Hand-over note after the visit to a dry-mortar packer

The customer stacks sacks on pallets by hand and can't keep staff. He needs a palletizing robot arm with a gripper that carries two sacks at once. Two other packers want the same, and we expect to sell 200 a year.

**Work**
- Paper or woven sacks, dusty and limp, 50 kg each (100 kg per lift), 550 x 450 x 140 mm when filled.
- 600 sacks an hour, two shifts a day.
- The middle of the pair must reach 2.7 m from the robot's centre, from a pallet deck at 150 mm up to a finished stack of 1.8 m.
- Pallets stand around the robot, so it must swing through 300 degrees. Sacks are laid in any direction.
- Sacks travel level, within 1 degree.
- A held sack must not fall if air or power fails. Staff must be able to clear a jam with the gripper's air vented, to ISO 4414.

**Site**
- A concrete pad 1.2 m square; the robot may be anchored to it.
- The truck there lifts 1.6 t, and the complete robot must go in as one load.
- 400 V three-phase, 9 kW averaged over a cycle. Air at 6 bar.
- Cement dust everywhere: IP54 for motors, gears and electrics.
- The cell builder will make the pick-up table to our drawing. The control cabinet stands apart and is quoted separately.

**Other wishes**
- Tool flange to ISO 9409-1, because he may hang his own tools on it later.
- Any one cable replaceable on site without taking a joint apart.

**Cost**
Factory cost of 25,000 euros at most, with gripper and without cabinet.

---

**What the arm must reach**

A gantry over the same area would be 5.4 m across, with its legs among the pallets. An arm needs only the pad.

The arm has a lower arm of 1,200 mm and a forearm of 1,320 mm. The shoulder stands 290 out from the swing axis, and the tool axis 280 beyond the wrist pivot. With the lower arm 44.4° and the forearm 15.5° above level, the flange is at 290 + 857 + 1,272 + 280 = 2,700 mm. Full reach is about 3,050.

Bolted to the floor, the shoulder would be 720 high and the flange 1,670 at that reach. The gripper needs 530 below the flange, so it couldn't clear a 1.8 m stack. An 850 mm pedestal raises the flange to 2,520 and the clear height to 1,990.

**Keeping the sacks level**

Sacks need three movements and a turn about the vertical, so four driven axes are enough. The flange can be levelled by a fifth drive or by links. Gripper, sacks and wrist put about 0.6 kN m on the wrist pivot (180 kg x 9.81 x 0.28 m, plus the wrist), more than the tool drive's rated 412 N m. A fifth drive would therefore be the larger of the two, and a fault in it could tip a sack.

I use two parallelograms, joined by a bell crank that turns freely on the elbow axis. With their bracket they add about 150 kg, but they hold level without power.

The levelling rod works worst with the forearm at its highest, where it runs 130 mm from the forearm's line: 0.6 / 0.13 = 4.6 kN. Its pins lie 42 mm from boss face to bearing middle, so the 40 mm spigot with its 13.5 bore sees 31 MPa. All four link pivots are alike: a pressed 42CrMo4 pin and two 32008 taper roller bearings.

**Four drives, no balancer**

| Axis | Motor torque x ratio | Reducer rated / peak | Speed |
|---|---|---|---|
| Swing | 28.4 x 178 = 5.1 kN m | 3.14 / 7.84 kN m | 100°/s |
| Shoulder | 48 x 203.5 = 9.8 kN m | 7.0 / 17.5 kN m | 85°/s |
| Elbow | 28.4 x 162 = 4.6 kN m | 3.68 / 9.3 kN m | 100°/s |
| Tool | 8.3 x 105 = 0.87 kN m | 0.41 / 1.03 kN m | 170°/s |

- **Shoulder:** at full reach, payload and wrist give 225 kg x 9.81 x 2.48 m = 5.5 kN m. With the arm's own weight I estimate 8.6. That is above rated torque and half of peak. The brake holds 73 x 203.5 = 14.9 kN m, 1.7 times the load.
- **Elbow:** 225 x 9.81 x 1.32 = 2.9 kN m, about 3.4 with the forearm. That is only 8% under its rating and partly a guess, so the sum must be redone with the forearm's calculated weight.
- **Swing:** inertia at full reach is about 2,800 kg m², so peak torque gives 2.8 rad/s² and full speed in 0.6 s.

A balancer would bring the shoulder under its rating. The supply doesn't ask for one: two swings of 4.2 kJ and two 1 m lifts at 3.5 kN come to 1.3 kW over 12 s. The cost aim decides against it, and the controller must not hold the loaded arm at full reach under power.

The elbow motor and reducer sit at the elbow. Their 71 kg cost 0.84 kN m at the shoulder. Driving from below would save that but need another crank and rod. Swing and elbow share one motor type, also for cost.

**Cables through a turning base**

A cable loop outside the base would sweep past the pallets. I use a hollow swing reducer, with its motor beside it on a 21 : 105 spur stage, and eleven lines rise through the middle. They make one turn inside the base, so 1.4 m of cable takes 170° of twist, 121° a metre.

Six lines go on in a conduit up the arm. Each cable in it runs uncut to a keyed plug, and conduit, end fittings and grommets open sideways, so one line can be changed alone.

**Castings for 200 a year**

Sand casting suits the hollow arms at this volume; die-casting tools of this size would not pay. Castings carry 1.5° of draft and generally 4 mm of stock on machined faces.

- **Base and turret:** grey iron, since their weight doesn't load the shoulder.
- **Lower arm, bell crank, links and link bracket:** ductile iron. The lower arm is a box about 238 x 157 with 10 mm walls. Even the shoulder's full peak torque gives only about 40 MPa there, where even a soft grade endures about 110 at a notch.
- **Forearm and wrist housing:** aluminium A356-T6. In iron the same walls would weigh 2.7 times as much, far out on the arm. The two ovals in the forearm's sides let the core sand out.
- **Pedestal:** welded from 100 x 6 square tube, which helps to keep the complete robot under the truck's limit. Its top is faced and drilled after welding.

**Holding a limp, dusty sack**

Suction leaks on woven, dusty sacks. Side clamps at a friction of 0.4 need 610 N a side just to carry 50 kg, and they squeeze the sack out of shape. So rows of fingers reach underneath.

Each station has two rows of eight. A 50 mm cylinder at 6 bar gives 1,178 N on an 89 mm lever, or 105 N m. Half a sack's weight on the very tips needs 48, or 66 with the press plate described below. A pilot-operated check valve in each finger cylinder's closing port traps the air if a hose fails.

With the pair's middle at 2.7 m and the gripper lying along the arm, the outer sack rides at 3.0 m. At 100°/s it is thrown outward with 460 N and has only friction to hold it: 196 N from its weight. A press plate adds 188 N of force on top and raises the grip to about 350 N. That is still short, so swing speed must drop to about 85°/s there, with softer ramps. Even then the sack is thrown with 330 N, and if the press plate's hose fails only 196 N hold it. Each station therefore has a fixed plate across both ends, the middle one shared, as a sack left alone could also slide into the emptied station.

The three end plates are folded from 8 mm aluminium, 300 wide, and hang under the long beams with 602 mm between them. A 550 mm sack has 52 mm of play there. With 330 - 196 = 134 N to spare it gathers 7 J on the way; if sack and plate together give 20 mm, the push rises to 2 x (7 + 2.7) / 0.02 = about 1 kN. At 260 mm below the fold that makes 81 MPa in it, and I estimate 120 where the beams hold the plate, of the 190 that the sheet bears. The hardest-pulled screw takes 3.6 kN; what the beam's slot bears under its nut, preload included, is still to be worked out. The plates' 7 kg are within the 180 kg above.

They end 420 below the flange, about 110 above the tips of the opening fingers, so they clear any neighbour that the fingers open above. On a bare layer they reach 30 below the laid sack's top, 26 off its ends, and lift straight out. With a neighbour at an end only, the gripper must let go 40 higher.

The frame is standard 40 mm aluminium profile, and the 32 fingers are cut from 15 mm plate. Both keep tooling cost down.

The pick-up table must leave gaps for tines at 78 mm pitch and about 95 mm of free depth below the sack. It must also bring each sack lengthwise to within 20 mm of its station's middle, and leave 320 mm of width free at the sack's ends for the plates, which stop 16 mm above the table.

**End stops**

Shoulder and elbow have blocks with polyurethane buffers, for a stalled drive or an overrun at set-up speed. In a swing crash a steel dog bends and is then replaced.

**Assembly and service**

1. Weld and machine the pedestal; bolt on the base.
2. Fit the swing reducer under the turret, lower both, and screw the reducer to the base from below through the pedestal's 420 mm hatch.
3. Fit the swing motor from above, the shoulder drive and lower arm, then the forearm with its drive.
4. Hang the bell crank and the bench-built wrist, then the links.
5. Fit the harness, fill the grease, and hang the gripper. Its end plates go on last, as the middle one hides the flange's screws.

Every gear room has a grease port on each side of its reducer, so new grease pushes out the old. Reamed holes at each driven joint take a gauge for zeroing the encoders.

**Check against the brief**

| Target | Verdict |
|---|---|
| Two 50 kg sacks, 550 x 450 x 140 | Met: 484 between the side bars, 602 between the end plates, about 570 between open tips |
| 2.7 m, deck at 150 to stack of 1.8 m | Met: 3.05 m at most; at 2.7 m the clear height is 1.99 m, and the opening fingers come down to 150 mm with the lower arm still 12° above level |
| 300° swing | Met: 340° |
| Any sack direction | Met: the gripper's conduit allows 240°, and a sack repeats after 180° |
| 600 sacks an hour, two shifts | Estimated cycle 8 s against 12; to be tested, with the shoulder's mean torque. The reducers' life over two shifts isn't shown: it must be worked out from each axis's mean torque and speed, and the ramps softened if it is short |
| Level within 1° | Estimated sag up to 0.7°; to be tested |
| No dropped sack | Check valves, brakes and end plates provided, and the plates themselves bear the 1 kN of a sliding sack, but the beam slots that hold them aren't yet shown to; to be tested |
| ISO 4414 venting | Dump valve, two vent buttons and a release on each check valve; to be tested |
| 1.2 m pad | Met for size: soles span 1,010. Overturning moment of about 11 kN m at rest, and 20 or more at the shoulder's peak torque (11 + 17.5 - 8.6), exceeds the 7.5 that weight resists, so sixteen M20 anchors are essential. About the pad's edge weight resists only 8.9 (14.9 kN x 0.6 m), so the pad's own weight or its tie to the floor must be worked out for the higher moment, as must the anchors' hold 123 mm from that edge |
| 1.6 t | 1,420 kg estimated, the arm only by comparison with similar ones; to be weighed. Whether it hangs without tipping from the base's four M20 eyes, as one load, is to be worked out |
| 400 V, 9 kW mean | 400 V met; power to be tested |
| 6 bar air | Met: fingers at 6, of which 4 would still hold the sacks at rest (70 N m against 66); press plates at 1.5 |
| IP54 | Sealed motors, gear rooms, base and boxes; to be tested. Valve terminals, dump valve, pressure switch and reed switches have no rating specified yet and must be ordered to IP54 |
| ISO 9409-1 | Met: 125 mm pitch circle |
| Cable change | To be tried on the first robot |
| 25,000 euros | Not costed; quotes for castings, drives and bought parts are needed before release. Served by no balancer, a shared motor, common pivots, sand castings and stock profile |

Weak spots that stay open:
- The shoulder and elbow stops can't take the loaded arm at working speed. The controller and brakes must. A controller fault could drive it through them, so a separate safety-rated monitor in the cabinet, reading the motors' safety-rated encoders, must watch both joints and the forearm's slope, cut the torque and set the brakes in time. The stopping distances are to be worked out and may cost speed near the ends.
- A sack laid between neighbours falls about 0.23 m, because the fingers must open above them. The customer has yet to say whether his sacks bear that; if not, the fingers must be redesigned.
- The lower arm's even 10 mm wall may show shrinkage about 860 mm from the shoulder, and the levelling rod's web a trace. The foundry must plan feeders or chills for both before patterns are made, and first castings are to be examined there.
- The reducers' bolt circles are estimates, to be confirmed before patterns are made.

The monitor and the pad lie outside the model that follows, but no robot may run before both are settled.

design.py (build123d, millimetres) builds the pieces and their assembly, and ends with product, the parts list, where each made piece names the folder of its shop programs. Its other words: bodies: what moves as one, the first standing still; joins: how the copies of a body hold; joints: a tree, each at 0 in the pose drawn; stops: copies that meet at the end of a range; loops: pins that close a linkage; couples: gears, screws, belts and cables; cables: drawn only; order: each copy with the way it comes from, and how far; show: about six seconds of the product at work; stands: false if it is held, hung or bolted down; mounted: what a wall, door or bench holds; yearly: how many are made in a year; spec: the ratings, loads, sizes and flows of such a product; drives: what moves each axis; tools: tool points with their payload; unit: two parts of one bought reducer or screw. Part 1 of 5:

FILE: design.py
"""Four-axis bag palletizing robot on its pedestal, with a two-bag finger gripper."""
import math
from collections import namedtuple
from contextlib import contextmanager
from functools import cache

from build123d import *


# ---------------------------------------------------------------- axes and pose
PEDESTAL_H = 850
SHOULDER_OUT, SHOULDER_UP = 290, 720        # from the swing axis, and above the base face
LOWER_L, FORE_L = 1200, 1320                # between the axes
WRIST_OUT, WRIST_DOWN = 280, 240            # wrist pivot to tool flange
REAR_PIN = (-370, 210)                      # forward and up from the shoulder, and from the elbow
FRONT_PIN = (325, 225)                      # forward and up from the elbow, and from the wrist pivot
BASE_TURN, GRIPPER_TURN = -20, -15
LOWER_PITCH, FORE_PITCH = 61, -45           # above the horizontal

# ---------------------------------------------------------------- shop sizes
DRAFT = 1.5
SLOPE = math.tan(math.radians(DRAFT))
STOCK = 4                                   # on the machined faces of castings
LEAD_IN = 0.8
EDGE_BREAK, RIM_BREAK = 0.5, 1              # chamfers on the cut edges of plate, and round the faced bosses of castings
FINISH = 0.3                                # left on each side of a bore for its last cut
POCKET_R = 10                               # the corners that an end mill leaves
PLAY = 0.03                                 # off a spigot that slips into an H7 bore
PITCH = {3: 0.5, 4: 0.7, 5: 0.8, 6: 1, 8: 1.25, 10: 1.5, 12: 1.75, 16: 2, 20: 2.5}
TAP_DRILL = {3: 2.5, 4: 3.3, 5: 4.2, 6: 5, 8: 6.8, 10: 8.5, 12: 10.2, 16: 14, 20: 17.5}
CLEAR = {3: 3.4, 4: 4.5, 5: 5.5, 6: 6.6, 8: 9, 10: 11, 12: 13.5, 16: 17.5, 20: 22}
HEAD = {3: 5.5, 4: 7, 5: 8.5, 6: 10, 8: 13, 10: 16, 12: 18, 16: 24, 20: 30}
SPOT_FACE = {5: 10, 6: 11, 8: 15, 10: 18, 12: 20, 16: 26, 20: 40}
SUNK_HEAD = 2.24                            # ISO 10642, times the thread
POINT, JIG_POINT = (math.tan(math.radians(90 - a / 2)) for a in (140, 118))  # of the drills on the mill and on the drill press

# ---------------------------------------------------------------- drives
# Ratings, ratios and main sizes are those of each class; the reducers' bolt circles and insides are estimates
Bolts = namedtuple("Bolts", "count size circle length")
Motor = namedtuple("Motor", "square flange pilot bolts shaft shaft_l key tip_screw body cap kg kw torque brake seal")
Reducer = namedtuple("Reducer", "name outside pilot carrier length case flange case_bolts out_bolts hollow sun ratio kg")
MOTOR_44 = Motor(180, 18, 114.3, Bolts(4, 12, 200, 35), 35, 79, 10, 8, 272, 45, 27, 4.4, 28.4, 44, (35, 50, 8))
MOTOR_75 = Motor(180, 18, 114.3, Bolts(4, 12, 200, 35), 42, 113, 12, 8, 290, 40, 40, 7.5, 48, 73, (42, 55, 8))
MOTOR_13 = Motor(130, 12, 110, Bolts(4, 8, 145, 25), 22, 55, 6, 5, 195, 35, 8.5, 1.3, 8.3, 20, (22, 35, 7))
RV_320C = Reducer("RV-320C", 440, 383, 330, 103, (0, 90), (23, 53), Bolts(24, 12, 412, 50), Bolts(18, 16, 285, 50), 138, 120, 35.6, 80)
RV_700N = Reducer("RV-700N", 395, 353, 290, 170, (14, 150), (94, 129), Bolts(24, 12, 374, 55), Bolts(18, 16, 245, 55), 68, 24, 203.5, 102)
RV_380N = Reducer("RV-380N", 295, 253, 215, 131, (10, 111), (57, 85), Bolts(24, 10, 275, 50), Bolts(18, 12, 180, 45), 58, 20, 162, 44)
RV_42N = Reducer("RV-42N", 159, 135, 118, 66, (6, 54), (24, 42), Bolts(16, 6, 147, 30), Bolts(12, 8, 100, 25), 18, 11, 105, 6.3)
MODULE, PINION_TEETH, WHEEL_TEETH, BACKLASH = 2.5, 21, 105, 0.12  # the swing axis's spur stage
GEAR_CENTRES = MODULE * (PINION_TEETH + WHEEL_TEETH) / 2
Bearing = namedtuple("Bearing", "bore outside width cup")
B_32008, B_32010, B_32014 = Bearing(40, 68, 19, 14.5), Bearing(50, 80, 20, 15.5), Bearing(70, 110, 25, 19)
B_6004, B_6912, B_6824 = Bearing(20, 42, 12, 12), Bearing(60, 85, 13, 13), Bearing(120, 150, 16, 16)
FLOAT = 0.3                                 # behind a ball bearing's outer ring, which slides in its seat
SHIM = 1                                    # picked in steps of 0.05 to preload each pair of taper bearings
# Behind a taper bearing's cup a ring stays free for its cage: from this shaft diameter to this bore, and so deep
CAGE_RING, CAGE_DEPTH = {B_32008: (46, 61), B_32010: (56, 72), B_32014: (78, 100)}, 4
SEAL_LIP = 3                                # the shoulder that a pivot's seal is pressed against
PIN_SEAL, WRIST_SEAL, CRANK_SEAL, TUBE_SEAL = (50, 62, 7), (60, 72, 8), (85, 105, 10), (100, 125, 12)
O_CORD, O_GROOVE = 3, (4.2, 2.4)


def polar(r, angle, centre=(0, 0)):
    return centre[0] + r * math.cos(math.radians(angle)), centre[1] + r * math.sin(math.radians(angle))


def ring(bolts, start=0, centre=(0, 0)):
    return [polar(bolts.circle / 2, start + 360 * k / bolts.count, centre) for k in range(bolts.count)]


def grid(xs, ys):
    return [(x, y) for x in xs for y in ys]


def both(*sizes):
    return sorted(s * v for v in sizes for s in (-1, 1))


def facing(way, x=0, y=0, z=0):
    """The plane of a face that looks this way."""
    normal, across = {"+X": ((1, 0, 0), (0, 1, 0)), "-X": ((-1, 0, 0), (0, -1, 0)), "+Y": ((0, 1, 0), (-1, 0, 0)), "-Y": ((0, -1, 0), (1, 0, 0)), "+Z": ((0, 0, 1), (1, 0, 0)), "-Z": ((0, 0, -1), (1, 0, 0))}[way]
    return Plane((x, y, z), across, normal)


def flipped(plane):
    return Plane(plane.origin, plane.x_dir, -plane.z_dir)


def leaning(plane, z):
    """A side face of a casting, with its draft toward +z or -z."""
    return Plane(plane.origin, plane.x_dir, plane.z_dir + Vector(0, 0, math.copysign(SLOPE, z)))


def spun(plane, angle):
    return Plane(plane.origin, plane.x_dir.rotate(Axis((0, 0, 0), plane.z_dir), angle), plane.z_dir)


def mirrored(spots):
    """The same holes, seen from the other side."""
    return [(x, -y) for x, y in spots]


# ---------------------------------------------------------------- sketches and bodies
def outline(corners):
    """A closed wire through corners (x, y) or (x, y, radius)."""
    turns = []
    for before, corner, after in zip(corners[-1:] + corners[:-1], corners, corners[1:] + corners[:1]):
        p, r = Vector(*corner[:2]), corner[2] if len(corner) > 2 else 0
        a, b = (Vector(*before[:2]) - p).normalized(), (Vector(*after[:2]) - p).normalized()
        half = math.radians(a.get_angle(b)) / 2
        turns.append((p + a * (r / math.tan(half)), p + (a + b).normalized() * (r / math.sin(half) - r), p + b * (r / math.tan(half))) if r else (p,))
    edges = []
    for turn, following in zip(turns, turns[1:] + turns[:1]):
        if len(turn) == 3:
            edges.append(Edge.make_three_point_arc(*turn))
        if (following[0] - turn[-1]).length > 1e-6:
            edges.append(Edge.make_line(turn[-1], following[0]))
    return Wire(edges)


def sketch(corners, at=Plane.XY):
    return at * Face(outline(corners))


def oblong(x0, x1, y0, y1, r=0):
    return [(x0, y0, r), (x1, y0, r), (x1, y1, r), (x0, y1, r)]


def centred(w, h, r=0, at=(0, 0)):
    return oblong(at[0] - w / 2, at[0] + w / 2, at[1] - h / 2, at[1] + h / 2, r)


def prism(corners, z0, z1, at=Plane.XY, mode=Mode.ADD):
    extrude(sketch(corners, at.offset(z0)), z1 - z0, dir=at.z_dir, mode=mode)


def turned(profile, at=Plane.XY, mode=Mode.ADD):
    """Revolves corners (radius, height) about the plane's normal."""
    revolve(sketch(profile, Plane(at.origin, at.x_dir, -at.y_dir)), Axis(at.origin, at.z_dir), mode=mode)


def disc(d, z0, z1, at=Plane.XY, spots=((0, 0),), bore=0, mode=Mode.ADD):
    with Locations(at), Locations(*spots):
        add(Solid.revolve(sketch(oblong(bore / 2, d / 2, z0, z1), Plane.XZ), 360, Axis.Z), mode=mode)


def drafted(corners, z0, z1, edge=0, at=Plane.XY, mode=Mode.ADD):
    """A cast body that has this outline at z0 and narrows toward z1, where its edge is rounded."""
    foot = at.offset(z0)
    if z1 < z0:
        foot, corners = flipped(foot), [(x, -y, *r) for x, y, *r in corners]
    face = sketch(corners)
    solid = Solid.extrude_taper(face if face.normal_at().Z > 0 else sketch(corners[::-1]), (0, 0, abs(z1 - z0)), DRAFT)
    if edge:
        solid = solid.fillet(edge, solid.faces().sort_by(Axis.Z)[-1].edges())
    add(foot * solid, mode=mode)


def blend(part, radius, where=lambda point: True):
    """Rounds a casting's inside corners, at the edges whose middles lie where this says."""
    faces, corners = part.faces(), []
    for edge in [e for e in part.edges() if where(e @ 0.5)]:
        sides = [f.normal_at(edge @ 0.5) for f in faces if any(edge.is_same(e) for e in f.edges())]
        if len(sides) == 2 and sides[0].dot(sides[1]) < 0.97 and part.solid().is_inside(edge @ 0.5 + 0.3 * (sides[0] - sides[1]).normalized()):
            corners.append(edge)
    fillet(corners, radius)


def hub(r, z0, parting, z1, edge):
    """The rim of a cast boss, with draft from the parting to both ends."""
    return [(r - SLOPE * (parting - z0), z0, edge), (r, parting), (r - SLOPE * (z1 - parting), z1, edge)]


def eased(rows, count):
    """Rows at even steps, on curves that pass through the given ones and never overshoot them."""
    rates = [[(v - u) / (b[0] - a[0]) for u, v in zip(a, b)] for a, b in zip(rows, rows[1:])]
    slopes = [rates[0], *([2 * p * q / (p + q) if p * q > 0 else 0 for p, q in zip(a, b)] for a, b in zip(rates, rates[1:])), rates[-1]]
    out = []
    for i in range(count):
        x = rows[0][0] + (rows[-1][0] - rows[0][0]) * i / (count - 1)
        k = max(j for j in range(len(rows) - 1) if rows[j][0] <= x + 1e-9)
        h = rows[k + 1][0] - rows[k][0]
        t = (x - rows[k][0]) / h
        out.append([(1 + 2 * t) * (1 - t) ** 2 * a + t * (1 - t) ** 2 * h * p + t * t * (3 - 2 * t) * b + t * t * (t - 1) * h * q for a, b, p, q in zip(rows[k], rows[k + 1], slopes[k], slopes[k + 1])])
    return out


def box_section(y0, y1, z0, z1, parting, edge):
    low, high = SLOPE * (parting - z0), SLOPE * (z1 - parting)
    return [(y0 + low, z0, edge), (y1 - low, z0, edge), (y1, parting), (y1 - high, z1, edge), (y0 + high, z1, edge), (y0, parting)]


def beam(rows, parting, edge, wall=0, span=None, mode=Mode.ADD):
    """A cast arm lofted along x through rows (x, y0, y1, z0, z1); with a wall, the room inside it, over a span of the sections."""
    rows = eased(rows, 17)[slice(*span) if span else slice(None)]
    loft([sketch(box_section(y0 + wall, y1 - wall, z0 + wall, z1 - wall, parting, max(edge - wall, 6)), Plane.YZ.offset(x)) for x, y0, y1, z0, z1 in rows], mode=mode)


# ---------------------------------------------------------------- machined features
# Each stands on a plane that looks out of the metal. CUTS lists them for the machine programs.
CUTS = []


def chamfered(profile):
    """Corners (radius, height, chamfer) as plain corners."""
    out = []
    for before, corner, after in zip(profile[-1:] + profile[:-1], profile, profile[1:] + profile[:1]):
        p = Vector(*corner[:2])
        out += [tuple(p + (Vector(*q[:2]) - p).normalized() * corner[2])[:2] for q in (before, after)] if len(corner) > 2 else [corner]
    return out


def lathed(profile):
    """The body of a turned piece, about z."""
    turned(chamfered(profile))
    CUTS.append(dict(kind="turn", profile=chamfered(profile)))


def sink(profile, at, spots):
    with Locations(at), Locations(*spots):
        add(Solid.revolve(sketch(profile, Plane.XZ), 360, Axis.Z), mode=Mode.SUBTRACT)


def faced(at, w, h, stock=STOCK, bare=0):
    """A flat face, w by h about the plane's origin; bare: the diameter of an opening in its middle."""
    prism(centred(w, h), 0, stock + 2, at, Mode.SUBTRACT)
    CUTS.append(dict(kind="face", at=at, w=w, h=h, stock=stock, bare=bare))


def broken_rim(at, d, size=RIM_BREAK, hole=False):
    """A chamfer round a faced boss of this diameter, or in the mouth of a hole."""
    out = -1 if hole else 1
    sink([(d / 2 - 2 * out * size, size), (d / 2 + out * size, size), (d / 2 + out * size, -2 * size)], at, [(0, 0)])
    CUTS.append(dict(kind="edge", at=at, w=d, h=d, size=size, out=out))


def broken_edge(at, corners, size=EDGE_BREAK):
    """A chamfer round a face with these rounded corners."""
    rim = outline(corners)
    foot = Pos(Z=-2 * size) * Face(rim.offset_2d(size))
    add(at * (Solid.extrude(foot, (0, 0, 3 * size)) - Solid.extrude_taper(foot, (0, 0, 3 * size), 45)), mode=Mode.SUBTRACT)
    w, h = (2 * max(abs(corner[k]) for corner in corners) for k in (0, 1))
    CUTS.append(dict(kind="edge", at=at, w=w, h=h, size=size, rim=rim))


def bored(at, d, depth, cored=0, floor=None, fit=True, lead=LEAD_IN, above=0):
    """A bore with its lead-in. cored: the hole that is there; floor: the hole in its floor, if that is smaller."""
    mouth = [(d / 2 + lead, above + 0.5), (d / 2 + lead, 0), (d / 2, -lead)] if lead else [(d / 2, above + 0.5)]
    sink([(0, above + 0.5), *mouth, (d / 2, -depth), (0, -depth)], at, [(0, 0)])
    CUTS.append(dict(kind="bore", at=at, d=d, depth=depth, cored=cored, floor=floor, fit=fit, lead=lead, above=above))


def drilled(at, spots, d, depth, seat=0, above=0, sunk=0, reamed=False, blind=False, point=POINT):
    """Holes of this depth. seat: a spot face that comes down to the plane from above; sunk: a countersink."""
    mouth = [(seat / 2, above + 0.5), (seat / 2, 0), (d / 2, 0)] if seat else [(sunk / 2, above + 0.5), (sunk / 2, 0), (d / 2, (d - sunk) / 2)] if sunk else [(d / 2, above + 0.5)]
    end = depth if blind else depth + 1
    core, run_on = (d / 2 - 0.1, point == POINT) if reamed and blind else (d / 2, 0)
    tip = dict.fromkeys([(d / 2, -end), (core, -end), (core, -end - run_on), (0, -end - run_on - point * core)])
    sink([(0, above + 0.5), *mouth, *tip], at, spots)
    CUTS.append(dict(kind="drill", at=at, spots=spots, d=d, depth=end, seat=seat, above=above, sunk=sunk, reamed=reamed))


def tapped(at, spots, size, depth, through=False, above=0, hole=0, fine=0):
    """fine: the pitch, if it isn't the coarse one."""
    pitch, drill = (fine, size - fine) if fine else (PITCH[size], TAP_DRILL[size])
    thread, core = depth + 2 * pitch if through else depth, drill / 2
    hole = hole or thread + 2 * pitch
    sink([(0, above + 0.5), (size / 2, above + 0.5), (size / 2, -thread), (core, -thread), (core, -hole), (0, -hole - POINT * core)], at, spots)
    CUTS.append(dict(kind="tap", at=at, spots=spots, size=size, drill=drill, fine=fine, depth=thread, hole=hole, above=above))


def slotted(at, spots, width, length, depth):
    """Open slots along the plane's y."""
    for spot in spots:
        prism(centred(width, length, at=spot), -depth, 1, at, Mode.SUBTRACT)
    CUTS.append(dict(kind="slot", at=at, spots=spots, width=width, length=length, depth=depth))


def slit(at, width, thick, depth):
    """A saw cut in the plane itself, from its origin back along its x, through a plate of this thickness."""
    prism(oblong(-depth, 1, -thick, thick), -width / 2, width / 2, at, Mode.SUBTRACT)
    CUTS.append(dict(kind="slit", at=at, width=width, thick=thick, length=depth))


def pocketed(at, w, h, depth, root=0, above=0):
    """A milled pocket, w by h about the plane's origin; root: the radius at its floor."""
    room = Solid.extrude(sketch(centred(w, h, POCKET_R), Plane.XY.offset(-depth)), (0, 0, depth + above + 1))
    add(at * (room.fillet(root, room.faces().sort_by(Axis.Z)[0].edges()) if root else room), mode=Mode.SUBTRACT)
    CUTS.append(dict(kind="pocket", at=at, w=w, h=h, depth=depth, root=root))


def keyed_seat(at, length, width, depth):
    """A pocket along the plane's x, whose flanks take the blow on a stop."""
    pocketed(at, length + 2 * POCKET_R + 2, width, depth)


def round_slot(at, width, length, depth):
    """A slot with round ends, along the plane's x."""
    prism(centred(length, width, width / 2), -depth, 1, at, Mode.SUBTRACT)
    CUTS.append(dict(kind="round_slot", at=at, width=width, travel=length - width, depth=depth))


def dowel_seats(at, spots, d, depth, blind=True):
    """A reamed hole that locates, and a short slot in line with it that clocks."""
    (x0, y0), (x1, y1) = spots
    drilled(at, spots[:1], d, depth, reamed=True, blind=blind)
    along, width = spun(Plane(at.from_local_coords((x1, y1, 0)), at.x_dir, at.z_dir), math.degrees(math.atan2(y1 - y0, x1 - x0))), d + 2 * PLAY
    round_slot(along, width, width + 4, min(depth, 1.2 * d))


def tooling_holes(at, spots, depth, above=0, sunk=0):
    # holes by which a casting is screwed to the machine's table
    if sunk:
        drilled(at, spots, 18, sunk, above=above, blind=True, point=JIG_POINT)
        CUTS[-1]["tooling"] = True
    drilled(at, spots, CLEAR[6], depth, above=above)
    CUTS[-1]["tooling"] = True


# Each gear room has a port on either side of its reducer: new grease goes in at the output side, and drives the old through the gears and out beside the motor.
# The pivots are packed for life.
# A DIN 906 taper plug tightens in a port's fine thread, which ends short of the gear room
PLUG_D, PLUG_PITCH, PLUG_L, PORT_THREAD = 12, 1.5, 10, 12.5


def grease_port(at, wall, above=0):
    tapped(at, [(0, 0)], PLUG_D, PORT_THREAD, above=above, hole=wall + 6, fine=PLUG_PITCH)


# Each axis has a reamed hole on either side of its joint. A gauge goes into both only with the turret straight ahead, the lower arm upright,
# the forearm level and the flange at its zero; there the encoders are set after a change of motor or battery.
ZERO_D = 8


def zero_hole(at, depth, blind=True):
    drilled(at, [(0, 0)], ZERO_D, depth, reamed=True, blind=blind, point=POINT if at.z_dir.Z > 0.9 else JIG_POINT)


def reducer_seat(axis, unit, shroud=0):
    """Register and bolt circle for a reducer's case, at the bottom of a shroud."""
    seat, bolts = axis.offset(unit.flange[0]), unit.case_bolts
    if shroud:
        bored(seat.offset(shroud), unit.outside + 2, shroud, cored=unit.outside + 2 - 2 * STOCK, floor=unit.pilot - 2 * STOCK, fit=False)
    bored(seat, unit.pilot, register(unit) + 2, cored=unit.pilot - 2 * STOCK)
    tapped(seat, ring(bolts), bolts.size, bolts.length - (unit.flange[1] - unit.flange[0]) + 2 * PITCH[bolts.size])


def register(unit):
    return min(unit.flange[0] - unit.case[0], 24)


def output_wall(unit):
    """What a carrier's screws clamp."""
    return unit.out_bolts.length - round(1.3 * unit.out_bolts.size)


def output_seat(axis, unit, depth, above, cored=0):
    """Register for a reducer's carrier, and the holes of its screws, spot-faced from behind."""
    bolts = unit.out_bolts
    bored(flipped(axis.offset(unit.length - depth)), unit.carrier, depth, cored=cored)
    drilled(axis.offset(unit.length + output_wall(unit)), ring(bolts), CLEAR[bolts.size], output_wall(unit), seat=SPOT_FACE[bolts.size], above=above)


def rough_bore(at, d, depth, cored=0):
    """The mouth of a bore that is finished in line with another."""
    bored(at, d - 2 * FINISH, depth, cored=cored, fit=False, lead=LEAD_IN + FINISH)


def motor_seat(at, motor, cored, wall):
    """Its pilot is finished through the wall, in one set-up with the reducer's register."""
    rough_bore(at, motor.pilot, 6, cored)
    bored(flipped(at.offset(-wall)), motor.pilot, wall + 1, cored=cored, lead=0)
    tapped(at, ring(motor.bolts, 45), motor.bolts.size, motor.bolts.length - motor.flange + 2 * PITCH[motor.bolts.size])


HOLDER_SCREW, HOLDER_FOOT = (8, 16), 5      # one screw holds each cable holder


def holder_seat(at, wall=0):
    tapped(at, [(0, 0)], HOLDER_SCREW[0], wall or 13.5, through=bool(wall))


# ================================================================ link pivots, all four alike
PIN_SPIGOT, PIN_COLLAR, PIN_SPACER, PIN_PLATE = 40, 17, 12, 8
PIN_PRESS, PIN_SCREW = 0.05, (12, 140)      # the pressed spigot takes the link's pull, and the screw only clamps the cones
EYE_R, EYE_GAP, EYE_L = 52, 3, 72
EYE_BOLTS = Bolts(4, 5, 81, 16)
CAP_D, CAP_T = 95, 7
PIN_END = PIN_COLLAR + 2 * B_32008.width + PIN_SPACER
LINK_FACE, ROD_FACE = 283, 163              # the bosses that carry the pins, from the arm's middle plane


def pin_seat(at, boss):
    bored(at, B_32008.bore, PIN_SPIGOT + 2)
    tapped(at.offset(-PIN_SPIGOT - 2), [(0, 0)], PIN_SCREW[0], boss - PIN_SPIGOT - 2, through=True)


# ================================================================ stops
# A block is let into the lower arm at either hub. It holds a drive's stall with the arm's weight, 104 kN at the shoulder and 55 kN at the elbow, and its buffers catch
# an overrun at the set-up speed of 250 mm/s; they are renewed after a stall. At working speed the controller's limits and the brakes stop the arm, not these.
STOP_SIZE, STOP_KEY, STOP_CHEEK, STOP_SCREWS, STOP_SCREW = (70, 50, 40), 10, 15, [(-17, 0), (17, 0)], (12, 50)
BUFFER, BUFFER_PLATE = (60, 28, 25), 3
BUFFER_UP, BUFFER_FACE = STOP_SIZE[2] - BUFFER[1] / 2, STOP_SIZE[1] / 2 + BUFFER[2]
OVERRUN = 1.5                               # degrees from the end of a range to its buffer
SHOULDER_RANGE, ELBOW_RANGE, FORE_HIGHEST = (-69, 61), (-49, 86), 15.5


def stop_pad(at, root, heel=0):
    """heel: how far a pad whose root lies on the parting runs on into the mould's other half."""
    grown = 2 * SLOPE * root
    foot = centred(STOP_SIZE[0] + 6 + grown, STOP_SIZE[1] + 2 * STOP_CHEEK + grown, 8 + SLOPE * root)
    drafted(foot, -root, 3, at=at)
    if heel:
        drafted(foot, -root, -root - heel, heel - 2, at)


def stop_seat(at):
    faced(at, STOP_SIZE[0] + 10, STOP_SIZE[1] + 2 * STOP_CHEEK + 4, 3)
    keyed_seat(at, STOP_SIZE[0], STOP_SIZE[1] + 0.2, STOP_KEY)
    tapped(at.offset(-STOP_KEY), STOP_SCREWS, STOP_SCREW[0], 25)


def stop_lug(root, tip, back, side):
    """Its flank lies flat on a buffer, and a buttress stands behind it."""
    return [(root, side * BUFFER_FACE, 5), (tip, side * BUFFER_FACE, 6), (tip, side * (BUFFER_FACE + 22), 8), (root - 45, side * back, 5)][::side]


# ================================================================ base (x to the rear)
FOOT, FOOT_T = 660, 40
FOOT_HOLES = grid(both(285), both(225)) + grid(both(225), both(285))
FOOT_DOWELS = [(-305, -130), (130, 305)]
BASE_HOLES = ring(Bolts(6, 6, 380, 0), 30)
FOOT_SEAT = 37
NECK_R, NECK_TOP, BASE_WALL = 233, 244, 14
SWING_TOP = 315                             # the upper end of the swing reducer
SWING_AXIS = facing("-Z", z=SWING_TOP)
CARRIER_Z = SWING_TOP - RV_320C.length
BOX_X, BOX_W, BOX_H = 445, 360, 205
PANEL_AT = facing("+X", BOX_X, 0, 102)
PANEL, PANEL_CORNER, PANEL_OPENING, PANEL_SCREWS = (348, 192), 6, (296, 140), grid((-162, 0, 162), both(84))
BATTERY_AT = facing("-Y", 0, -334, 92)
BATTERY_BOX, BATTERY_OPENING, BATTERY_SCREWS = (220, 164), (170, 100), grid((-98, 0, 98), both(68))
# The swing's post stands on a wide foot, which lies in a closed pocket. At the dog's 175 kN the pocket's wall bears 140 MPa, and each of four 12.9 screws 31 kN
SWING_STOP, SWING_PAD = facing("+Z", 284, 0, 217), oblong(200, 352, -120, 120, 15)
STOP_POST, POST_FOOT, POST_KEY, POST_SCREWS, POST_SCREW = (70, 50, 55), (150, 25), 18, grid(both(17), both(55)), (12, 30)
SWING_ZERO = (295, -135)
BASE_EYES = grid(both(290), both(290))      # M20, for the four eye bolts by which the whole robot is lifted
TUBE_SPIGOT, TUBE_BORE, TUBE_FOOT, TUBE_TOP = 96, 86, CARRIER_Z - 33, 400
BASE_ROOF = CARRIER_Z - output_wall(RV_320C) - 3
BASE_EARTH, BASE_PORT = facing("-Z", 70, -70, BASE_ROOF), facing("-Z", -95, 0, BASE_ROOF)
BOX_ROOF = 166
HARNESS_AT = facing("-Z", 242, 30, BOX_ROOF)


@cache
def base_skin():
    with BuildPart() as skin:
        drafted(centred(FOOT, FOOT, 40), -STOCK, FOOT_T, 5)
        turned([(0, 30), (300, 30), (NECK_R + 3, 175, 80), (NECK_R, NECK_TOP, 4), (NECK_R - 11, NECK_TOP, 3), (NECK_R - 13, CARRIER_Z + 9, 5), (0, CARRIER_Z + 9)])
        blend(skin.part, 12, lambda p: abs(p.Z - FOOT_T) < 0.01)
        drafted(oblong(170, BOX_X + 9, -BOX_W / 2 - 3, BOX_W / 2 + 3, 12), -STOCK, BOX_H, 6)
        drafted(oblong(-BATTERY_BOX[0] / 2 - 7, BATTERY_BOX[0] / 2 + 7, BATTERY_AT.origin.Y - 8, -195, 12), -STOCK, 182, 6)
        blend(skin.part, 8, lambda p: FOOT_T + 12 < p.Z < BOX_H + 1)
        drafted(SWING_PAD, BOX_H - 5, SWING_STOP.origin.Z, 3)
    return skin.part


@cache
def base_room():
    with BuildPart() as room:
        turned([(0, -STOCK - 1), (284, -STOCK - 1), (283, 32, 20), (NECK_R + 1 - BASE_WALL, BASE_ROOF, 15), (0, BASE_ROOF)])
        disc(TUBE_SPIGOT - 2 * STOCK, 100, CARRIER_Z + 10)
        prism(centred(BOX_W - 2 * BASE_WALL - 4, 150, 12, (0, BOX_ROOF - 75 - PANEL_AT.origin.Z)), -290, -24, PANEL_AT)
        prism(centred(*PANEL_OPENING, 12), -40, 10, PANEL_AT)
        prism(centred(*BATTERY_OPENING, 12), -160, 10, BATTERY_AT)
        prism(centred(BOX_W + 8, BOX_H + 12), 0, 12, PANEL_AT)
        prism(centred(BATTERY_BOX[0] + 16, 196), 0, 12, BATTERY_AT)
    return room.part


def make_base():
    with BuildPart() as base:
        add(base_skin())
        add(base_room(), mode=Mode.SUBTRACT)
        faced(facing("-Z", (BOX_X - FOOT / 2) / 2), BOX_X + FOOT / 2 + 4, FOOT + 12, STOCK + 2, bare=550)
        output_seat(SWING_AXIS, RV_320C, 9, above=4, cored=TUBE_SPIGOT - 2 * STOCK)
        bored(facing("+Z", z=CARRIER_Z), TUBE_SPIGOT, 34, cored=TUBE_SPIGOT - 2 * STOCK)
        drilled(facing("+Z", z=FOOT_SEAT), FOOT_HOLES, CLEAR[20], FOOT_SEAT, seat=SPOT_FACE[20], above=FOOT_T - FOOT_SEAT)
        dowel_seats(facing("-Z"), mirrored(FOOT_DOWELS), 16, 18)
        keyed_seat(SWING_STOP, STOP_POST[0], POST_FOOT[0] + 0.7, POST_KEY)
        tapped(SWING_STOP.offset(-POST_KEY), POST_SCREWS, POST_SCREW[0], 20.5)
        tapped(PANEL_AT, PANEL_SCREWS, 6, 12)
        tooling_holes(facing("+Z", z=CARRIER_Z + 9), BASE_HOLES, 45)
        tapped(BATTERY_AT, BATTERY_SCREWS, 6, 12)
        tapped(BASE_EARTH, [(0, 0)], 5, 8)
        grease_port(BASE_PORT, CARRIER_Z - BASE_ROOF)
        holder_seat(HARNESS_AT)
        tapped(facing("+Z", z=FOOT_T), BASE_EYES, 20, 29)
        zero_hole(facing("+Z", *SWING_ZERO, BOX_H), 15)
    return base.part


# ================================================================ turret (x to the rear, heights from the base face)
DECK = [(-340, -346, 300), (340, -346, 300), (340, 130, 150), (262, 362, 50), (-340, 362, 320)]
DECK_UNDER, DECK_TOP, DECK_PLATE, SKIRT = 312, 380, 20, 18
DECK_AT = facing("+Z", z=DECK_TOP)
SWING_SEAT = SWING_TOP - RV_320C.flange[0]
PINION_ANGLE = -28
PINION_AT = polar(GEAR_CENTRES, PINION_ANGLE)
ROOF_AT, ROOF_RELIEF = facing("-Z", z=DECK_TOP - DECK_PLATE), 142  # the seat of the centre gear's upper bearing, and the room over its inner ring
TUBE_SEAL_AT, TUBE_SEAL_DEPTH, TUBE_CORE = ROOF_AT.offset(-B_6824.width - 2), TUBE_SEAL[2] + 2, TUBE_SEAL[1] - 2 * STOCK - 6
CENTRE_BOSS_R, CENTRE_BOSS_TOP = 92, TUBE_TOP + 4
TOWER_R, TOWER_TOP, TOWER_REGISTER, TOWER_DEPTH = 89, 480, 100, 106
TOWER_BORE = B_6912.outside - 2 * STOCK
TOWER_AT = spun(facing("+Z", *PINION_AT, TOWER_TOP), 34)
TOWER_BOLTS = Bolts(4, 10, 154, 35)         # their countersinks lie outside the motor's O-ring
HOUSING_R, HOUSING_FACE, MOTOR_BOSS_R, SHOULDER_MOTOR_Y = 212, 88, 156, -100
SHOULDER_WALL = 30                          # behind the motor
ARM_FACE, ARM_REGISTER = 92, 12             # the lower arm's hubs, and how deep the carriers sit in them
SHOULDER_MIDDLE = facing("+Y", -SHOULDER_OUT, 0, SHOULDER_UP)
SHOULDER_AXIS = SHOULDER_MIDDLE.offset(ARM_FACE + ARM_REGISTER - RV_700N.length)
SHOULDER_MOTOR_AT = facing("-Y", -SHOULDER_OUT, SHOULDER_MOTOR_Y, SHOULDER_UP)
# Column, housing and ribs are given on the middle plane, and have draft from there to either side.
COLUMN_REAR, COLUMN_SOLE, COLUMN_BLEND = -100, DECK_TOP - 12, 8
COLUMN_FRONT = [(-462, SHOULDER_UP), (-440, 570, 120), (-332, 425, 60), (-311, COLUMN_SOLE)]
COLUMN = [(COLUMN_REAR, COLUMN_SOLE), (COLUMN_REAR, SHOULDER_UP), *COLUMN_FRONT]
COLUMN_Y, WEB, RIB = (-66, 74), 22, 29
COLUMN_POCKET = [(-291, DECK_TOP + 18, 14), (-140, DECK_TOP + 18, 20), (-140, 545, 14), (-205, 503, 60), (-358, 498, 14)]
# The rear flange runs on in a gusset to each side, and these carry its pull over the gear room to the reducer's ring.
GUSSETS = [(-215, -235, (-126, 520), 680), (COLUMN_REAR - RIB / 2, -285, (-126, 575), 725), (COLUMN_REAR - RIB / 2, 225, (100, 530), 600)]  # x, the y of its foot, its knee, its top
FLARE = [(-55, COLUMN_SOLE), (-118, COLUMN_SOLE), (-118, 520, 150), (-80, 640), (-55, 640)]  # the front wall, seen from the front
LEDGE_Z, LEDGE_Y = (500, 518), -110         # under the motor
SLING_HOLE = (45, 0, 462)                   # across, y, z
SHOULDER_STOP = (253, 5)                    # the block on the lower arm: radius and angle
SHOULDER_LUGS = [(LOWER_PITCH - end + SHOULDER_STOP[1] + side * OVERRUN, side) for end, side in zip(SHOULDER_RANGE, (1, -1))]  # up from the forward horizontal
BRACKET_AT = facing("+Z", 125, 262, DECK_TOP + 6)
BRACKET_FOOT, BRACKET_SCREWS, BRACKET_DOWELS = (210, 170, 26), grid((-78, 0, 78), (-58, -10)), [(-39, -66), (39, -12)]
# The dog's foot lies between two cheeks that run from the reducer's ring to the skirt. At 175 kN the last of its four 12.9 screws takes 50 kN of the 93 that it bears
DOG_AT, DOG_BAY, DOG_CHEEK = facing("-Z", -SWING_STOP.origin.X, 0, DECK_UNDER + 3), (-324, -180), 42
DOG_PAD, DOG_KEY, DOG_SCREWS, DOG_SCREW = (25, 160), 26, grid((0,), both(42, 64)), (12, 70)
HOUSING_PAD = facing("+Z", -SHOULDER_OUT, 15, SHOULDER_UP + HOUSING_R + 2)
TRAY_AT = facing("-Y", 0, -342, 345)
TRAY_SCREWS = [(-28, 0), (28, 0)]
DECK_DRAINS, WEB_HOLES = [(0, -290), (200, -200), (285, 20), (-60, 290), (-220, 170), (-165, -200)], grid((-262, -186, -160), (425, 475))
DECK_EYES = [(-270, 115), (-60, -235), (270, 85)]  # M16, for eye bolts
TURRET_END_AT, END_SCREWS = facing("+Z", -195, 235, DECK_TOP), grid((0,), both(38))  # where the arm's conduit begins
TURRET_BOX_AT, BOX_SCREWS = facing("+Z", 272, 205, DECK_TOP), [(0, -30), (0, 30)]
ENTRY_AT, ENTRY_SCREWS = spun(facing("+Z", z=CENTRE_BOSS_TOP), PINION_ANGLE), grid(both(51), both(51))
SWING_PORT = facing("+Z", 10, -150, DECK_TOP + 3)
SHOULDER_PORT = facing("-Y", -SHOULDER_OUT, SHOULDER_MOTOR_Y, SHOULDER_UP + 122)


@cache
def turret_deck():
    inside = [(x - math.copysign(SKIRT, x), y - math.copysign(SKIRT, y), r - SKIRT) for x, y, r in DECK]
    with BuildPart() as deck:
        drafted(DECK, DECK_UNDER, DECK_TOP, 8)
        drafted(inside, DECK_UNDER - 1, DECK_TOP - DECK_PLATE, 6, mode=Mode.SUBTRACT)
        turned([(0, SWING_SEAT - STOCK), (NECK_R - 6, SWING_SEAT - STOCK), (NECK_R - 3, DECK_TOP - 8), (0, DECK_TOP - 8)])
        cheek, seat = DOG_PAD[1] / 2 - STOCK, DOG_AT.origin.Z + DOG_KEY
        for side in (1, -1):
            drafted(oblong(*DOG_BAY, *sorted((side * cheek, side * (cheek + STOCK + DOG_CHEEK))), 5), DECK_TOP - 8, DOG_AT.origin.Z)
        drafted(oblong(*DOG_BAY, *both(cheek + 10)), DECK_TOP - 8, seat + 8)
        drafted(centred(DOG_PAD[0] + 10, 2 * cheek + 20, 0, (DOG_AT.origin.X, 0)), DECK_TOP - 8, seat - STOCK)
        drafted(centred(90, 30, 5, (0, TRAY_AT.origin.Y + 20)), DECK_TOP - 8, DECK_UNDER + 3)
        drafted(centred(BRACKET_FOOT[0] + 6, BRACKET_FOOT[1] + 6, 12), -12, STOCK, at=BRACKET_AT)
        drafted([(COLUMN_REAR - 12, -CENTRE_BOSS_R), *((CENTRE_BOSS_R, y, CENTRE_BOSS_R) for y in both(CENTRE_BOSS_R)), (COLUMN_REAR - 12, CENTRE_BOSS_R)], DECK_TOP - 8, CENTRE_BOSS_TOP, 5)
        turned([(0, DECK_TOP - 8 - TOWER_TOP), (TOWER_R + 3, DECK_TOP - 8 - TOWER_TOP), (TOWER_R, STOCK), (0, STOCK)], TOWER_AT)
        disc(36, -11, 0, SWING_PORT)
    return deck.part


def column_wall(section, profile):
    """A rib with this section on the middle plane and this profile seen from the front; its free edges are rounded."""
    foot = max((y for y, *_ in profile), key=abs)
    with BuildPart() as wall:
        drafted(section, 0, -1.05 * foot, at=Plane.XZ)
        prism(profile, -500, 0, Plane.YZ, Mode.INTERSECT)
        top = wall.part.bounding_box().max.Z
        fillet([e for e in wall.edges() if abs(e.center().Y) > abs(profile[0][0]) + 1 and DECK_TOP < e.center().Z < top - 1 and abs((e % 0.5).X) < 0.99], 4)
    return wall.part


def column_ledge():
    (low, high), root = LEDGE_Z, COLUMN_Y[0] + 0.5
    rise = SLOPE * (root - LEDGE_Y)
    with BuildPart() as ledge:
        prism([(0, low - 12), (root, low - 12), (root, low - rise, COLUMN_BLEND), (LEDGE_Y, low, 4), (LEDGE_Y, high, 4), (root, high + rise), (0, high + rise)], -500, GUSSETS[1][0], Plane.YZ)
        prism([*COLUMN[:2], *((x + RIB / 2, *rest) for x, *rest in COLUMN_FRONT)], 0, -LEDGE_Y + 1, Plane.XZ, Mode.INTERSECT)
    return ledge.part


def column_pocket():
    with BuildPart() as pocket:
        drafted(COLUMN_POCKET, -COLUMN_Y[1] - 1, -COLUMN_Y[0] - WEB, COLUMN_BLEND, Plane.XZ)
    return pocket.part


@cache
def turret_skin():
    boss, far = SHOULDER_MOTOR_Y - STOCK, HOUSING_FACE + STOCK
    with BuildPart() as column:
        drafted(COLUMN, 0, -COLUMN_Y[0], at=Plane.XZ)
        drafted(COLUMN, 0, -COLUMN_Y[1], at=Plane.XZ)
        fillet([e for e in column.faces().sort_by(Axis.Y)[-1].edges() if DECK_TOP < e.center().Z < SHOULDER_UP - 5 and e.center().X < COLUMN_REAR - 5], 10)
        add(column_wall([(x + RIB, *rest) for x, *rest in COLUMN_FRONT[::-1]] + COLUMN_FRONT, FLARE))
        for x, foot, knee, top in GUSSETS:
            root = math.copysign(55, foot)
            add(column_wall(oblong(x - RIB / 2, x + RIB / 2, 0, 2 * SHOULDER_UP), [(root, COLUMN_SOLE), (foot, COLUMN_SOLE), (foot, DECK_TOP + 25, 15), (*knee, 20), (root, top)]))
        blend(column.part, COLUMN_BLEND, lambda p: abs(p.Y - COLUMN_Y[0]) < 0.01)
        add(column_ledge())
        add(column_pocket(), mode=Mode.SUBTRACT)
        add(turret_deck())
        blend(column.part, COLUMN_BLEND - 2, lambda p: abs(p.Z - DECK_TOP) < 0.01 and (p.X < -50 or p.Y < 100 and (p - SWING_PORT.origin).length > 20))
        turned([(0, boss), (MOTOR_BOSS_R - 1, boss, 6), (MOTOR_BOSS_R, -82, 8), (188, -80, 14), (194, -45, 14), *hub(HOUSING_R, -38, 0, far, 14)[:2], (HOUSING_R - SLOPE * far, far), (0, far)], SHOULDER_MIDDLE)
        prism(centred(90, 84, 12), -14, 0, HOUSING_PAD)  # the casting stands on this pad to be machined
        for (angle, side), end in grid(SHOULDER_LUGS, (-22, HOUSING_FACE - 2)):
            drafted(stop_lug(190, 276, 130, side), 0, end, 2, spun(SHOULDER_MIDDLE, angle))
        disc(SLING_HOLE[0], -420, -300, Plane.YZ, [SLING_HOLE[1:]], mode=Mode.SUBTRACT)
    return column.part


@cache
def swing_room():
    with BuildPart() as room:
        turned([(0, SWING_SEAT - STOCK - 1), (RV_320C.pilot / 2 - STOCK, SWING_SEAT - STOCK - 1), (RV_320C.pilot / 2 - STOCK, SWING_TOP + 1), (195, SWING_TOP + 10), (195, DECK_TOP - DECK_PLATE, 8), (0, DECK_TOP - DECK_PLATE)])
        disc(ROOF_RELIEF - 2 * STOCK, STOCK - B_6824.width - FLOAT, 1, ROOF_AT)
        disc(TUBE_CORE, SWING_TOP, CENTRE_BOSS_TOP + 1)
        disc(TOWER_BORE, SWING_TOP + 15, TOWER_TOP + STOCK + 1, spots=[PINION_AT])
    return room.part


def housing_room(axis, unit, shroud, motor_z, roof, hole, belly):
    """The cored room of a reducer's housing, with stock in shroud and register."""
    seat, wide, narrow = unit.flange[0], unit.outside / 2 + 1 - STOCK, unit.pilot / 2 - STOCK
    neck = seat - register(unit)
    turned([(0, seat + shroud + STOCK + 2), (wide, seat + shroud + STOCK + 2), (wide, seat + STOCK), (narrow, seat + STOCK), (narrow, neck - 1), (belly, neck - 1 - abs(belly - narrow) - 4), (belly, roof, 8), (hole / 2, roof), (hole / 2, motor_z - STOCK - 1), (0, motor_z - STOCK - 1)], axis)


@cache
def shoulder_room():
    start = SHOULDER_AXIS.origin.Y
    with BuildPart() as room:
        housing_room(SHOULDER_AXIS, RV_700N, HOUSING_FACE - start - RV_700N.flange[0], SHOULDER_MOTOR_Y - start, 8, 100, 178)
        disc(RV_700N.carrier + 10, SHOULDER_MOTOR_Y + SHOULDER_WALL - start, 20, SHOULDER_AXIS)
    return room.part


def make_turret():
    with BuildPart() as turret:
        add(turret_skin())
        add([swing_room(), shoulder_room()], mode=Mode.SUBTRACT)
        bored(SWING_AXIS.offset(RV_320C.flange[0] + STOCK), 2 * NECK_R - 8, STOCK, cored=RV_320C.pilot - 2 * STOCK, fit=False, lead=0)
        reducer_seat(SWING_AXIS, RV_320C)
        keyed_seat(DOG_AT, DOG_PAD[0], DOG_PAD[1] + 0.7, DOG_KEY)
        tapped(DOG_AT.offset(-DOG_KEY), DOG_SCREWS, DOG_SCREW[0], 29)
        bored(ROOF_AT, B_6824.outside, B_6824.width + FLOAT, cored=ROOF_RELIEF - 2 * STOCK, floor=TUBE_CORE)
        bored(ROOF_AT.offset(-B_6824.width - FLOAT), ROOF_RELIEF, 2 - FLOAT, cored=TUBE_CORE, fit=False, lead=0)
        bored(TUBE_SEAL_AT, TUBE_SEAL[1], TUBE_SEAL_DEPTH, cored=TUBE_CORE)
        bored(TOWER_AT.offset(STOCK), 2 * TOWER_R + 6, STOCK, cored=TOWER_BORE, fit=False, lead=0)
        bored(TOWER_AT, TOWER_REGISTER, 8, cored=TOWER_BORE)
        bored(TOWER_AT.offset(-8), B_6912.outside, TOWER_DEPTH - 8, cored=TOWER_BORE)
        tapped(TOWER_AT, ring(TOWER_BOLTS), TOWER_BOLTS.size, 20)
        faced(BRACKET_AT, BRACKET_FOOT[0] + 10, BRACKET_FOOT[1] + 10)
        tapped(BRACKET_AT, BRACKET_SCREWS, 16, 30, through=True)
        tapped(TURRET_BOX_AT, BOX_SCREWS, 6, 12)
        tapped(TURRET_END_AT, END_SCREWS, 6, 12)
        tapped(DECK_AT, DECK_EYES, 16, DECK_PLATE, through=True)
        zero_hole(facing("+Z", *SWING_ZERO, DECK_TOP), DECK_PLATE, blind=False)
        zero_hole(facing("+X", HOUSING_R - SHOULDER_OUT, -15, SHOULDER_UP), 14)
        tooling_holes(DECK_AT, DECK_DRAINS, DECK_PLATE + 2)
        tooling_holes(facing("-Y", y=COLUMN_Y[0]), WEB_HOLES, RIB + 2)
        drilled(BRACKET_AT, BRACKET_DOWELS, 10, 14, reamed=True, blind=True)
        grease_port(SWING_PORT, DECK_PLATE + 3)
        tapped(ENTRY_AT, ENTRY_SCREWS, 5, 10)
        bored(SHOULDER_MIDDLE.offset(HOUSING_FACE + STOCK), 2 * HOUSING_R + 4, STOCK, cored=RV_700N.outside - 8, fit=False, lead=0)
        reducer_seat(SHOULDER_AXIS, RV_700N, HOUSING_FACE - SHOULDER_AXIS.origin.Y - RV_700N.flange[0])
        bored(SHOULDER_MOTOR_AT.offset(STOCK), 2 * MOTOR_BOSS_R + 2, STOCK, cored=100, fit=False, lead=0)
        motor_seat(SHOULDER_MOTOR_AT, MOTOR_75, 100, SHOULDER_WALL)
        grease_port(SHOULDER_PORT, SHOULDER_WALL)
        faced(TRAY_AT, 200, 76, STOCK + 1)
        tapped(TRAY_AT, TRAY_SCREWS, 8, 14)
    return turret.part


# ================================================================ link bracket (x to the rear, y up, z toward the arm's motors)
BRACKET_PIN = (-SHOULDER_OUT - REAR_PIN[0], SHOULDER_UP + REAR_PIN[1])
BRACKET_SOLE = BRACKET_AT.origin.Z
BRACKET_BACK, BRACKET_PARTING, BRACKET_FRONT = -345, -325, -292
BRACKET_POST = [(24, BRACKET_SOLE + 10), (226, BRACKET_SOLE + 10), (226, 455, 20), (300, 478, 20), (352, 545, 35), (262, 640, 30), (185, 650, 30), (178, 800, 200), (125, BRACKET_PIN[1] + 5), (45, BRACKET_PIN[1] - 5), (40, 700, 300)]
BRACKET_POCKET = [(62, 470, 14), (190, 470, 14), (150, 640, 60), (145, 790, 60), (112, 850, 12), (72, 850, 12)]
BRACKET_EYE = (240, 548)                    # lifting hole
BRACKET_SOLE_AT = facing("-Y", BRACKET_AT.origin.X, BRACKET_SOLE, -BRACKET_AT.origin.Y)
BRACKET_HOLES, FOOT_DRAINS = [(90, 600), (125, 660), (90, 740), (110, 810)], grid(both(62), (-36,))


@cache
def bracket_skin():
    x, y = BRACKET_AT.origin.X, BRACKET_AT.origin.Y
    foot = oblong(x - BRACKET_FOOT[0] / 2, x + BRACKET_FOOT[0] / 2 + 2, BRACKET_SOLE - STOCK - 1.5, BRACKET_SOLE + BRACKET_FOOT[2] + 6, 5)
    with BuildPart() as skin:
        drafted(BRACKET_POST, BRACKET_PARTING, BRACKET_FRONT, 7)
        drafted(BRACKET_POST, BRACKET_PARTING, BRACKET_BACK, 7)
        drafted(BRACKET_POCKET, BRACKET_FRONT + 1, BRACKET_FRONT - 28, 6, mode=Mode.SUBTRACT)
        turned([(0, BRACKET_BACK - 3), *hub(EYE_R, BRACKET_BACK - 3, BRACKET_PARTING, -LINK_FACE + STOCK, 4), (0, -LINK_FACE + STOCK)], facing("+Z", *BRACKET_PIN))
        drafted(foot, BRACKET_PARTING, -y + BRACKET_FOOT[1] / 2)
        drafted(foot, BRACKET_PARTING, BRACKET_BACK - 2)
        for rib in both(39):
            loft([sketch(oblong(x + rib - half, x + rib + half, BRACKET_SOLE + 15, top, 3), Plane.XY.offset(z)) for z, half, top in ((BRACKET_FRONT - 32, 10, 560), (-y + 30, 7, BRACKET_SOLE + 28))])
    return skin.part


def make_link_bracket():
    pin = facing("+Z", *BRACKET_PIN, -LINK_FACE)
    with BuildPart() as bracket:
        add(bracket_skin())
        faced(BRACKET_SOLE_AT, BRACKET_FOOT[0] + 10, BRACKET_FOOT[1] + 10, STOCK + 2)
        dowel_seats(BRACKET_SOLE_AT, mirrored(BRACKET_DOWELS), 10, 14)
        drilled(flipped(BRACKET_SOLE_AT).offset(BRACKET_FOOT[2]), BRACKET_SCREWS, CLEAR[16], BRACKET_FOOT[2], seat=SPOT_FACE[16], above=6)
        tooling_holes(flipped(BRACKET_SOLE_AT).offset(BRACKET_FOOT[2] + 6), FOOT_DRAINS, BRACKET_FOOT[2] + 12)
        faced(pin, 2 * EYE_R + 4, 2 * EYE_R + 4)
        broken_rim(pin, 2 * EYE_R - 2)
        pin_seat(pin, -BRACKET_BACK + 3 - LINK_FACE)
        drilled(facing("+Z", *BRACKET_EYE, BRACKET_FRONT), [(0, 0)], 22, BRACKET_FRONT - BRACKET_BACK)
        tooling_holes(facing("+Z", z=BRACKET_FRONT - 28), BRACKET_HOLES, BRACKET_FRONT - 28 - BRACKET_BACK)
    return bracket.part


# ================================================================ lower arm (x along it, y to its back, z away from the motors)
ARM_SIDE, ARM_PARTING, ARM_WALL, ARM_EDGE = 105, 190, 10, 20
ARM_ROWS = [(0, -188, 188, ARM_SIDE, 292), (120, -186, 150, ARM_SIDE, 290), (240, -180, 90, ARM_SIDE, 280), (370, -174, 71, ARM_SIDE, 269), (600, -170, 68, ARM_SIDE, 265),
            (870, -170, 68, ARM_SIDE, 262), (980, -169, 82, ARM_SIDE, 260), (1090, -166, 132, ARM_SIDE, 258), (LOWER_L, -163, 163, ARM_SIDE, 257)]

SHOULDER_HUB_R, SHOULDER_HUB_FACE, SHOULDER_OPENING = 200, 310, 290
ELBOW_HUB_R, ELBOW_HUB_FACE, AXLE_REGISTER = 175, 273, 212
HUB_RIM = (27, 25)                          # each hub's rim at its floor and at the far flange, which is fed through it
SHOULDER_FLANGE, ELBOW_FLANGE = (32, 12), (24, 24)  # the far flanges at root and lip
HUB_COVER_D, HUB_COVER_BOLTS = 336, Bolts(8, 6, 314, 12)
COVER_BOSS_R, AXLE_BOSS_R, HUB_STEP = HUB_COVER_D / 2 + 3, 135, 32  # the faced bosses on the far side, and how far those on the near side stand back from the hubs' rims
AXLE_BOLTS = Bolts(8, 10, 238, 35)
WINDOWS, WINDOW, WINDOW_COVER, WINDOW_SCREWS = [(472, -46), (812, -50)], (88, 56), (126, 92), grid(both(53), both(36))
ELBOW_STOP = (233, 218)                     # radius and angle
ARM_STOPS = [spun(facing("-Z", *polar(*SHOULDER_STOP), ARM_FACE), -SHOULDER_STOP[1]), spun(facing("-Z", *polar(*ELBOW_STOP, (LOWER_L, 0)), ARM_SIDE - 2), 180 - ELBOW_STOP[1])]
ARM_CLAMPS = [facing("+Z", 350, -50, 276), facing("+Z", 680, -50, 270)]
PORT_Z, ZERO_Z, ARM_EYE_Z = 120, 160, 195   # on the back of each hub: grease port, zero hole and M12 for an eye bolt
ARM_HUBS = [(0, SHOULDER_HUB_R, RV_700N), (LOWER_L, ELBOW_HUB_R, RV_380N)]
ARM_PORTS = [facing("+Y", x, r - 2, PORT_Z) for x, r, _ in ARM_HUBS]
ARM_DRAIN = facing("-Y", 95, -187, 225)


@cache
def lower_arm_skin():
    near = ARM_FACE - STOCK
    with BuildPart() as skin:
        beam(ARM_ROWS, ARM_PARTING, ARM_EDGE)
        for x, r, far, boss in ((0, SHOULDER_HUB_R, SHOULDER_HUB_FACE, COVER_BOSS_R), (LOWER_L, ELBOW_HUB_R, ELBOW_HUB_FACE, AXLE_BOSS_R)):
            turned([(0, near), (r - HUB_STEP, near), (r - HUB_STEP + 2, near + 9, 4), *hub(r, near + 9, ARM_PARTING, far - 6, 16), (boss + 1, far - 6, 3), (boss, far + STOCK), (0, far + STOCK)], facing("+Z", x))
        blend(skin.part, 6)
        stop_pad(ARM_STOPS[0], 20)
        stop_pad(ARM_STOPS[1], ARM_PARTING - ARM_STOPS[1].origin.Z, heel=6)
        for at in ARM_CLAMPS:
            drafted(centred(36, 60, 10), -11, 3, at=at)
    return skin.part


@cache
def lower_arm_room():
    with BuildPart() as room:
        beam(ARM_ROWS, ARM_PARTING, ARM_EDGE, ARM_WALL, (1, -1))
        for (x, r, unit), (far, opening, root, lip) in zip(ARM_HUBS, ((SHOULDER_HUB_FACE, SHOULDER_OPENING, *SHOULDER_FLANGE), (ELBOW_HUB_FACE, AXLE_REGISTER - 2 * STOCK, *ELBOW_FLANGE))):
            floor = ARM_FACE + ARM_REGISTER + output_wall(unit) + 3
            disc(2 * (r - 22), ARM_SIDE + 4, floor, spots=[(x, 0)], mode=Mode.SUBTRACT)
            turned([(0, floor), (r - HUB_RIM[0], floor, 10), (r - HUB_RIM[1], far - root, 10), (opening / 2, far - lip), (opening / 2, far + STOCK + 1), (0, far + STOCK + 1)], facing("+Z", x))
        for at in ARM_STOPS:
            prism(centred(STOP_SIZE[0] + 10, STOP_SIZE[1] + 16, 12), -STOP_KEY - 12, 0, at, Mode.SUBTRACT)
            prism(centred(STOP_SIZE[0] - 4, 30, 12), -STOP_KEY - 35, 0, at, Mode.SUBTRACT)
        for spot in WINDOWS:
            drafted(centred(*WINDOW, 12, spot), ARM_SIDE + ARM_WALL + 2, ARM_SIDE - 1)
    return room.part


def make_lower_arm():
    with BuildPart() as arm:
        add(lower_arm_skin())
        add(lower_arm_room(), mode=Mode.SUBTRACT)
        for (x, r, unit), port in zip(ARM_HUBS, ARM_PORTS):
            faced(facing("-Z", x, 0, ARM_FACE), 2 * r - 56, 2 * r - 56)
            broken_rim(facing("-Z", x, 0, ARM_FACE), 2 * (r - HUB_STEP + 1))
            output_seat(facing("+Z", x, 0, ARM_FACE + ARM_REGISTER - unit.length), unit, ARM_REGISTER, above=4)
            inlet = reducer_inside(unit).recess - 5
            grease_port(port, port.origin.Y - inlet, above=2)
            drilled(facing("-Z", x, inlet, ARM_FACE + ARM_REGISTER), [(0, 0)], 8, PORT_Z - ARM_FACE - ARM_REGISTER - 1)
            zero_hole(facing("+Y", x, r, ZERO_Z), HUB_RIM[0] + 1, blind=False)
            tapped(facing("+Y", x, r, ARM_EYE_Z), [(0, 0)], 12, HUB_RIM[0] + 1, through=True)
        for at in ARM_STOPS:
            stop_seat(at)
        for spot in WINDOWS:
            tapped(facing("-Z", *spot, ARM_SIDE), WINDOW_SCREWS, 5, ARM_WALL, through=True)
            tooling_holes(facing("+Z", *spot, 260), grid(both(22), (0,)), 14, above=9)
        cover, axle = facing("+Z", z=SHOULDER_HUB_FACE), facing("+Z", LOWER_L, 0, ELBOW_HUB_FACE)
        faced(cover, HUB_COVER_D + 12, HUB_COVER_D + 12, STOCK + 2, bare=SHOULDER_OPENING)
        broken_rim(cover, 2 * COVER_BOSS_R)
        broken_rim(cover, SHOULDER_OPENING, hole=True)
        tapped(cover, ring(HUB_COVER_BOLTS), 6, 12)
        faced(axle, 280, 280, bare=AXLE_REGISTER - 10)
        broken_rim(axle, 2 * AXLE_BOSS_R)
        bored(axle, AXLE_REGISTER, 25, cored=AXLE_REGISTER - 2 * STOCK)
        tapped(axle, ring(AXLE_BOLTS), AXLE_BOLTS.size, 24, through=True)
        for at in ARM_CLAMPS:
            faced(at, 40, 64, 3)
            holder_seat(at, 17)
        drilled(ARM_DRAIN, [(0, 0)], 24, 24, above=2)
    return arm.part


# ================================================================ forearm (x along it, y up, z away from its motor)
FORE_WALL, FORE_EDGE = 10, 16
FORE_ROWS = [(x, y0, y1, -half, half) for x, y0, y1, half in [(0, -150, 162, 70), (130, -126, 160, 70), (270, -82, 156, 70), (400, -58, 151, 70), (560, -42, 142, 69), (730, -38, 126, 67),
             (900, -40, 106, 65), (1100, -45, 72, 67), (1180, -48, 58, 77), (1250, -49, 51, 86), (FORE_L, -49, 49, 87)]]
ELBOW_R, ELBOW_BOSS_R, ELBOW_MOTOR_Z = 180, 138, -88
ELBOW_AXIS = facing("+Z", z=ARM_FACE + ARM_REGISTER - RV_380N.length)
ELBOW_SHROUD = HOUSING_FACE - ELBOW_AXIS.origin.Z - RV_380N.flange[0]
ELBOW_MOTOR_AT = facing("-Z", z=ELBOW_MOTOR_Z)
ELBOW_WALL = 29                             # behind the motor
ELBOW_LUGS = [(ELBOW_STOP[1] + LOWER_PITCH - FORE_PITCH - end + side * OVERRUN, side) for end, side in zip(ELBOW_RANGE, (1, -1))]
ELBOW_PAD, PAD_TOP, LUG_FOOT, LUG_TOP = -52, 52, -30, ARM_SIDE - 4
# At the forearm's highest a flat heel on the rod's upper eye lands on the whole of a buffer, 18 degrees before rod and forearm would come into line
HEEL_DROP, HEEL_W = 60, BUFFER[0] + 10
EYE_AT_TOP = polar(math.hypot(*FRONT_PIN), math.degrees(math.atan2(*FRONT_PIN[::-1])) - FORE_HIGHEST - OVERRUN)
ROD_STOP, ROD_LUG = leaning(facing("+Y", EYE_AT_TOP[0], EYE_AT_TOP[1] - HEEL_DROP - BUFFER[2], LUG_TOP - BUFFER[1] / 2), 1), (80, 32)
FORE_HOLES = [polar(215, -141), polar(186, ELBOW_PAD), (FORE_L - 135, 6)]
OVAL, OVAL_AT = (156, 78), (556, 48)
OVAL_LIP, OVAL_FLARE = 67, 4                # the core bevels each oval's edge from this height outward
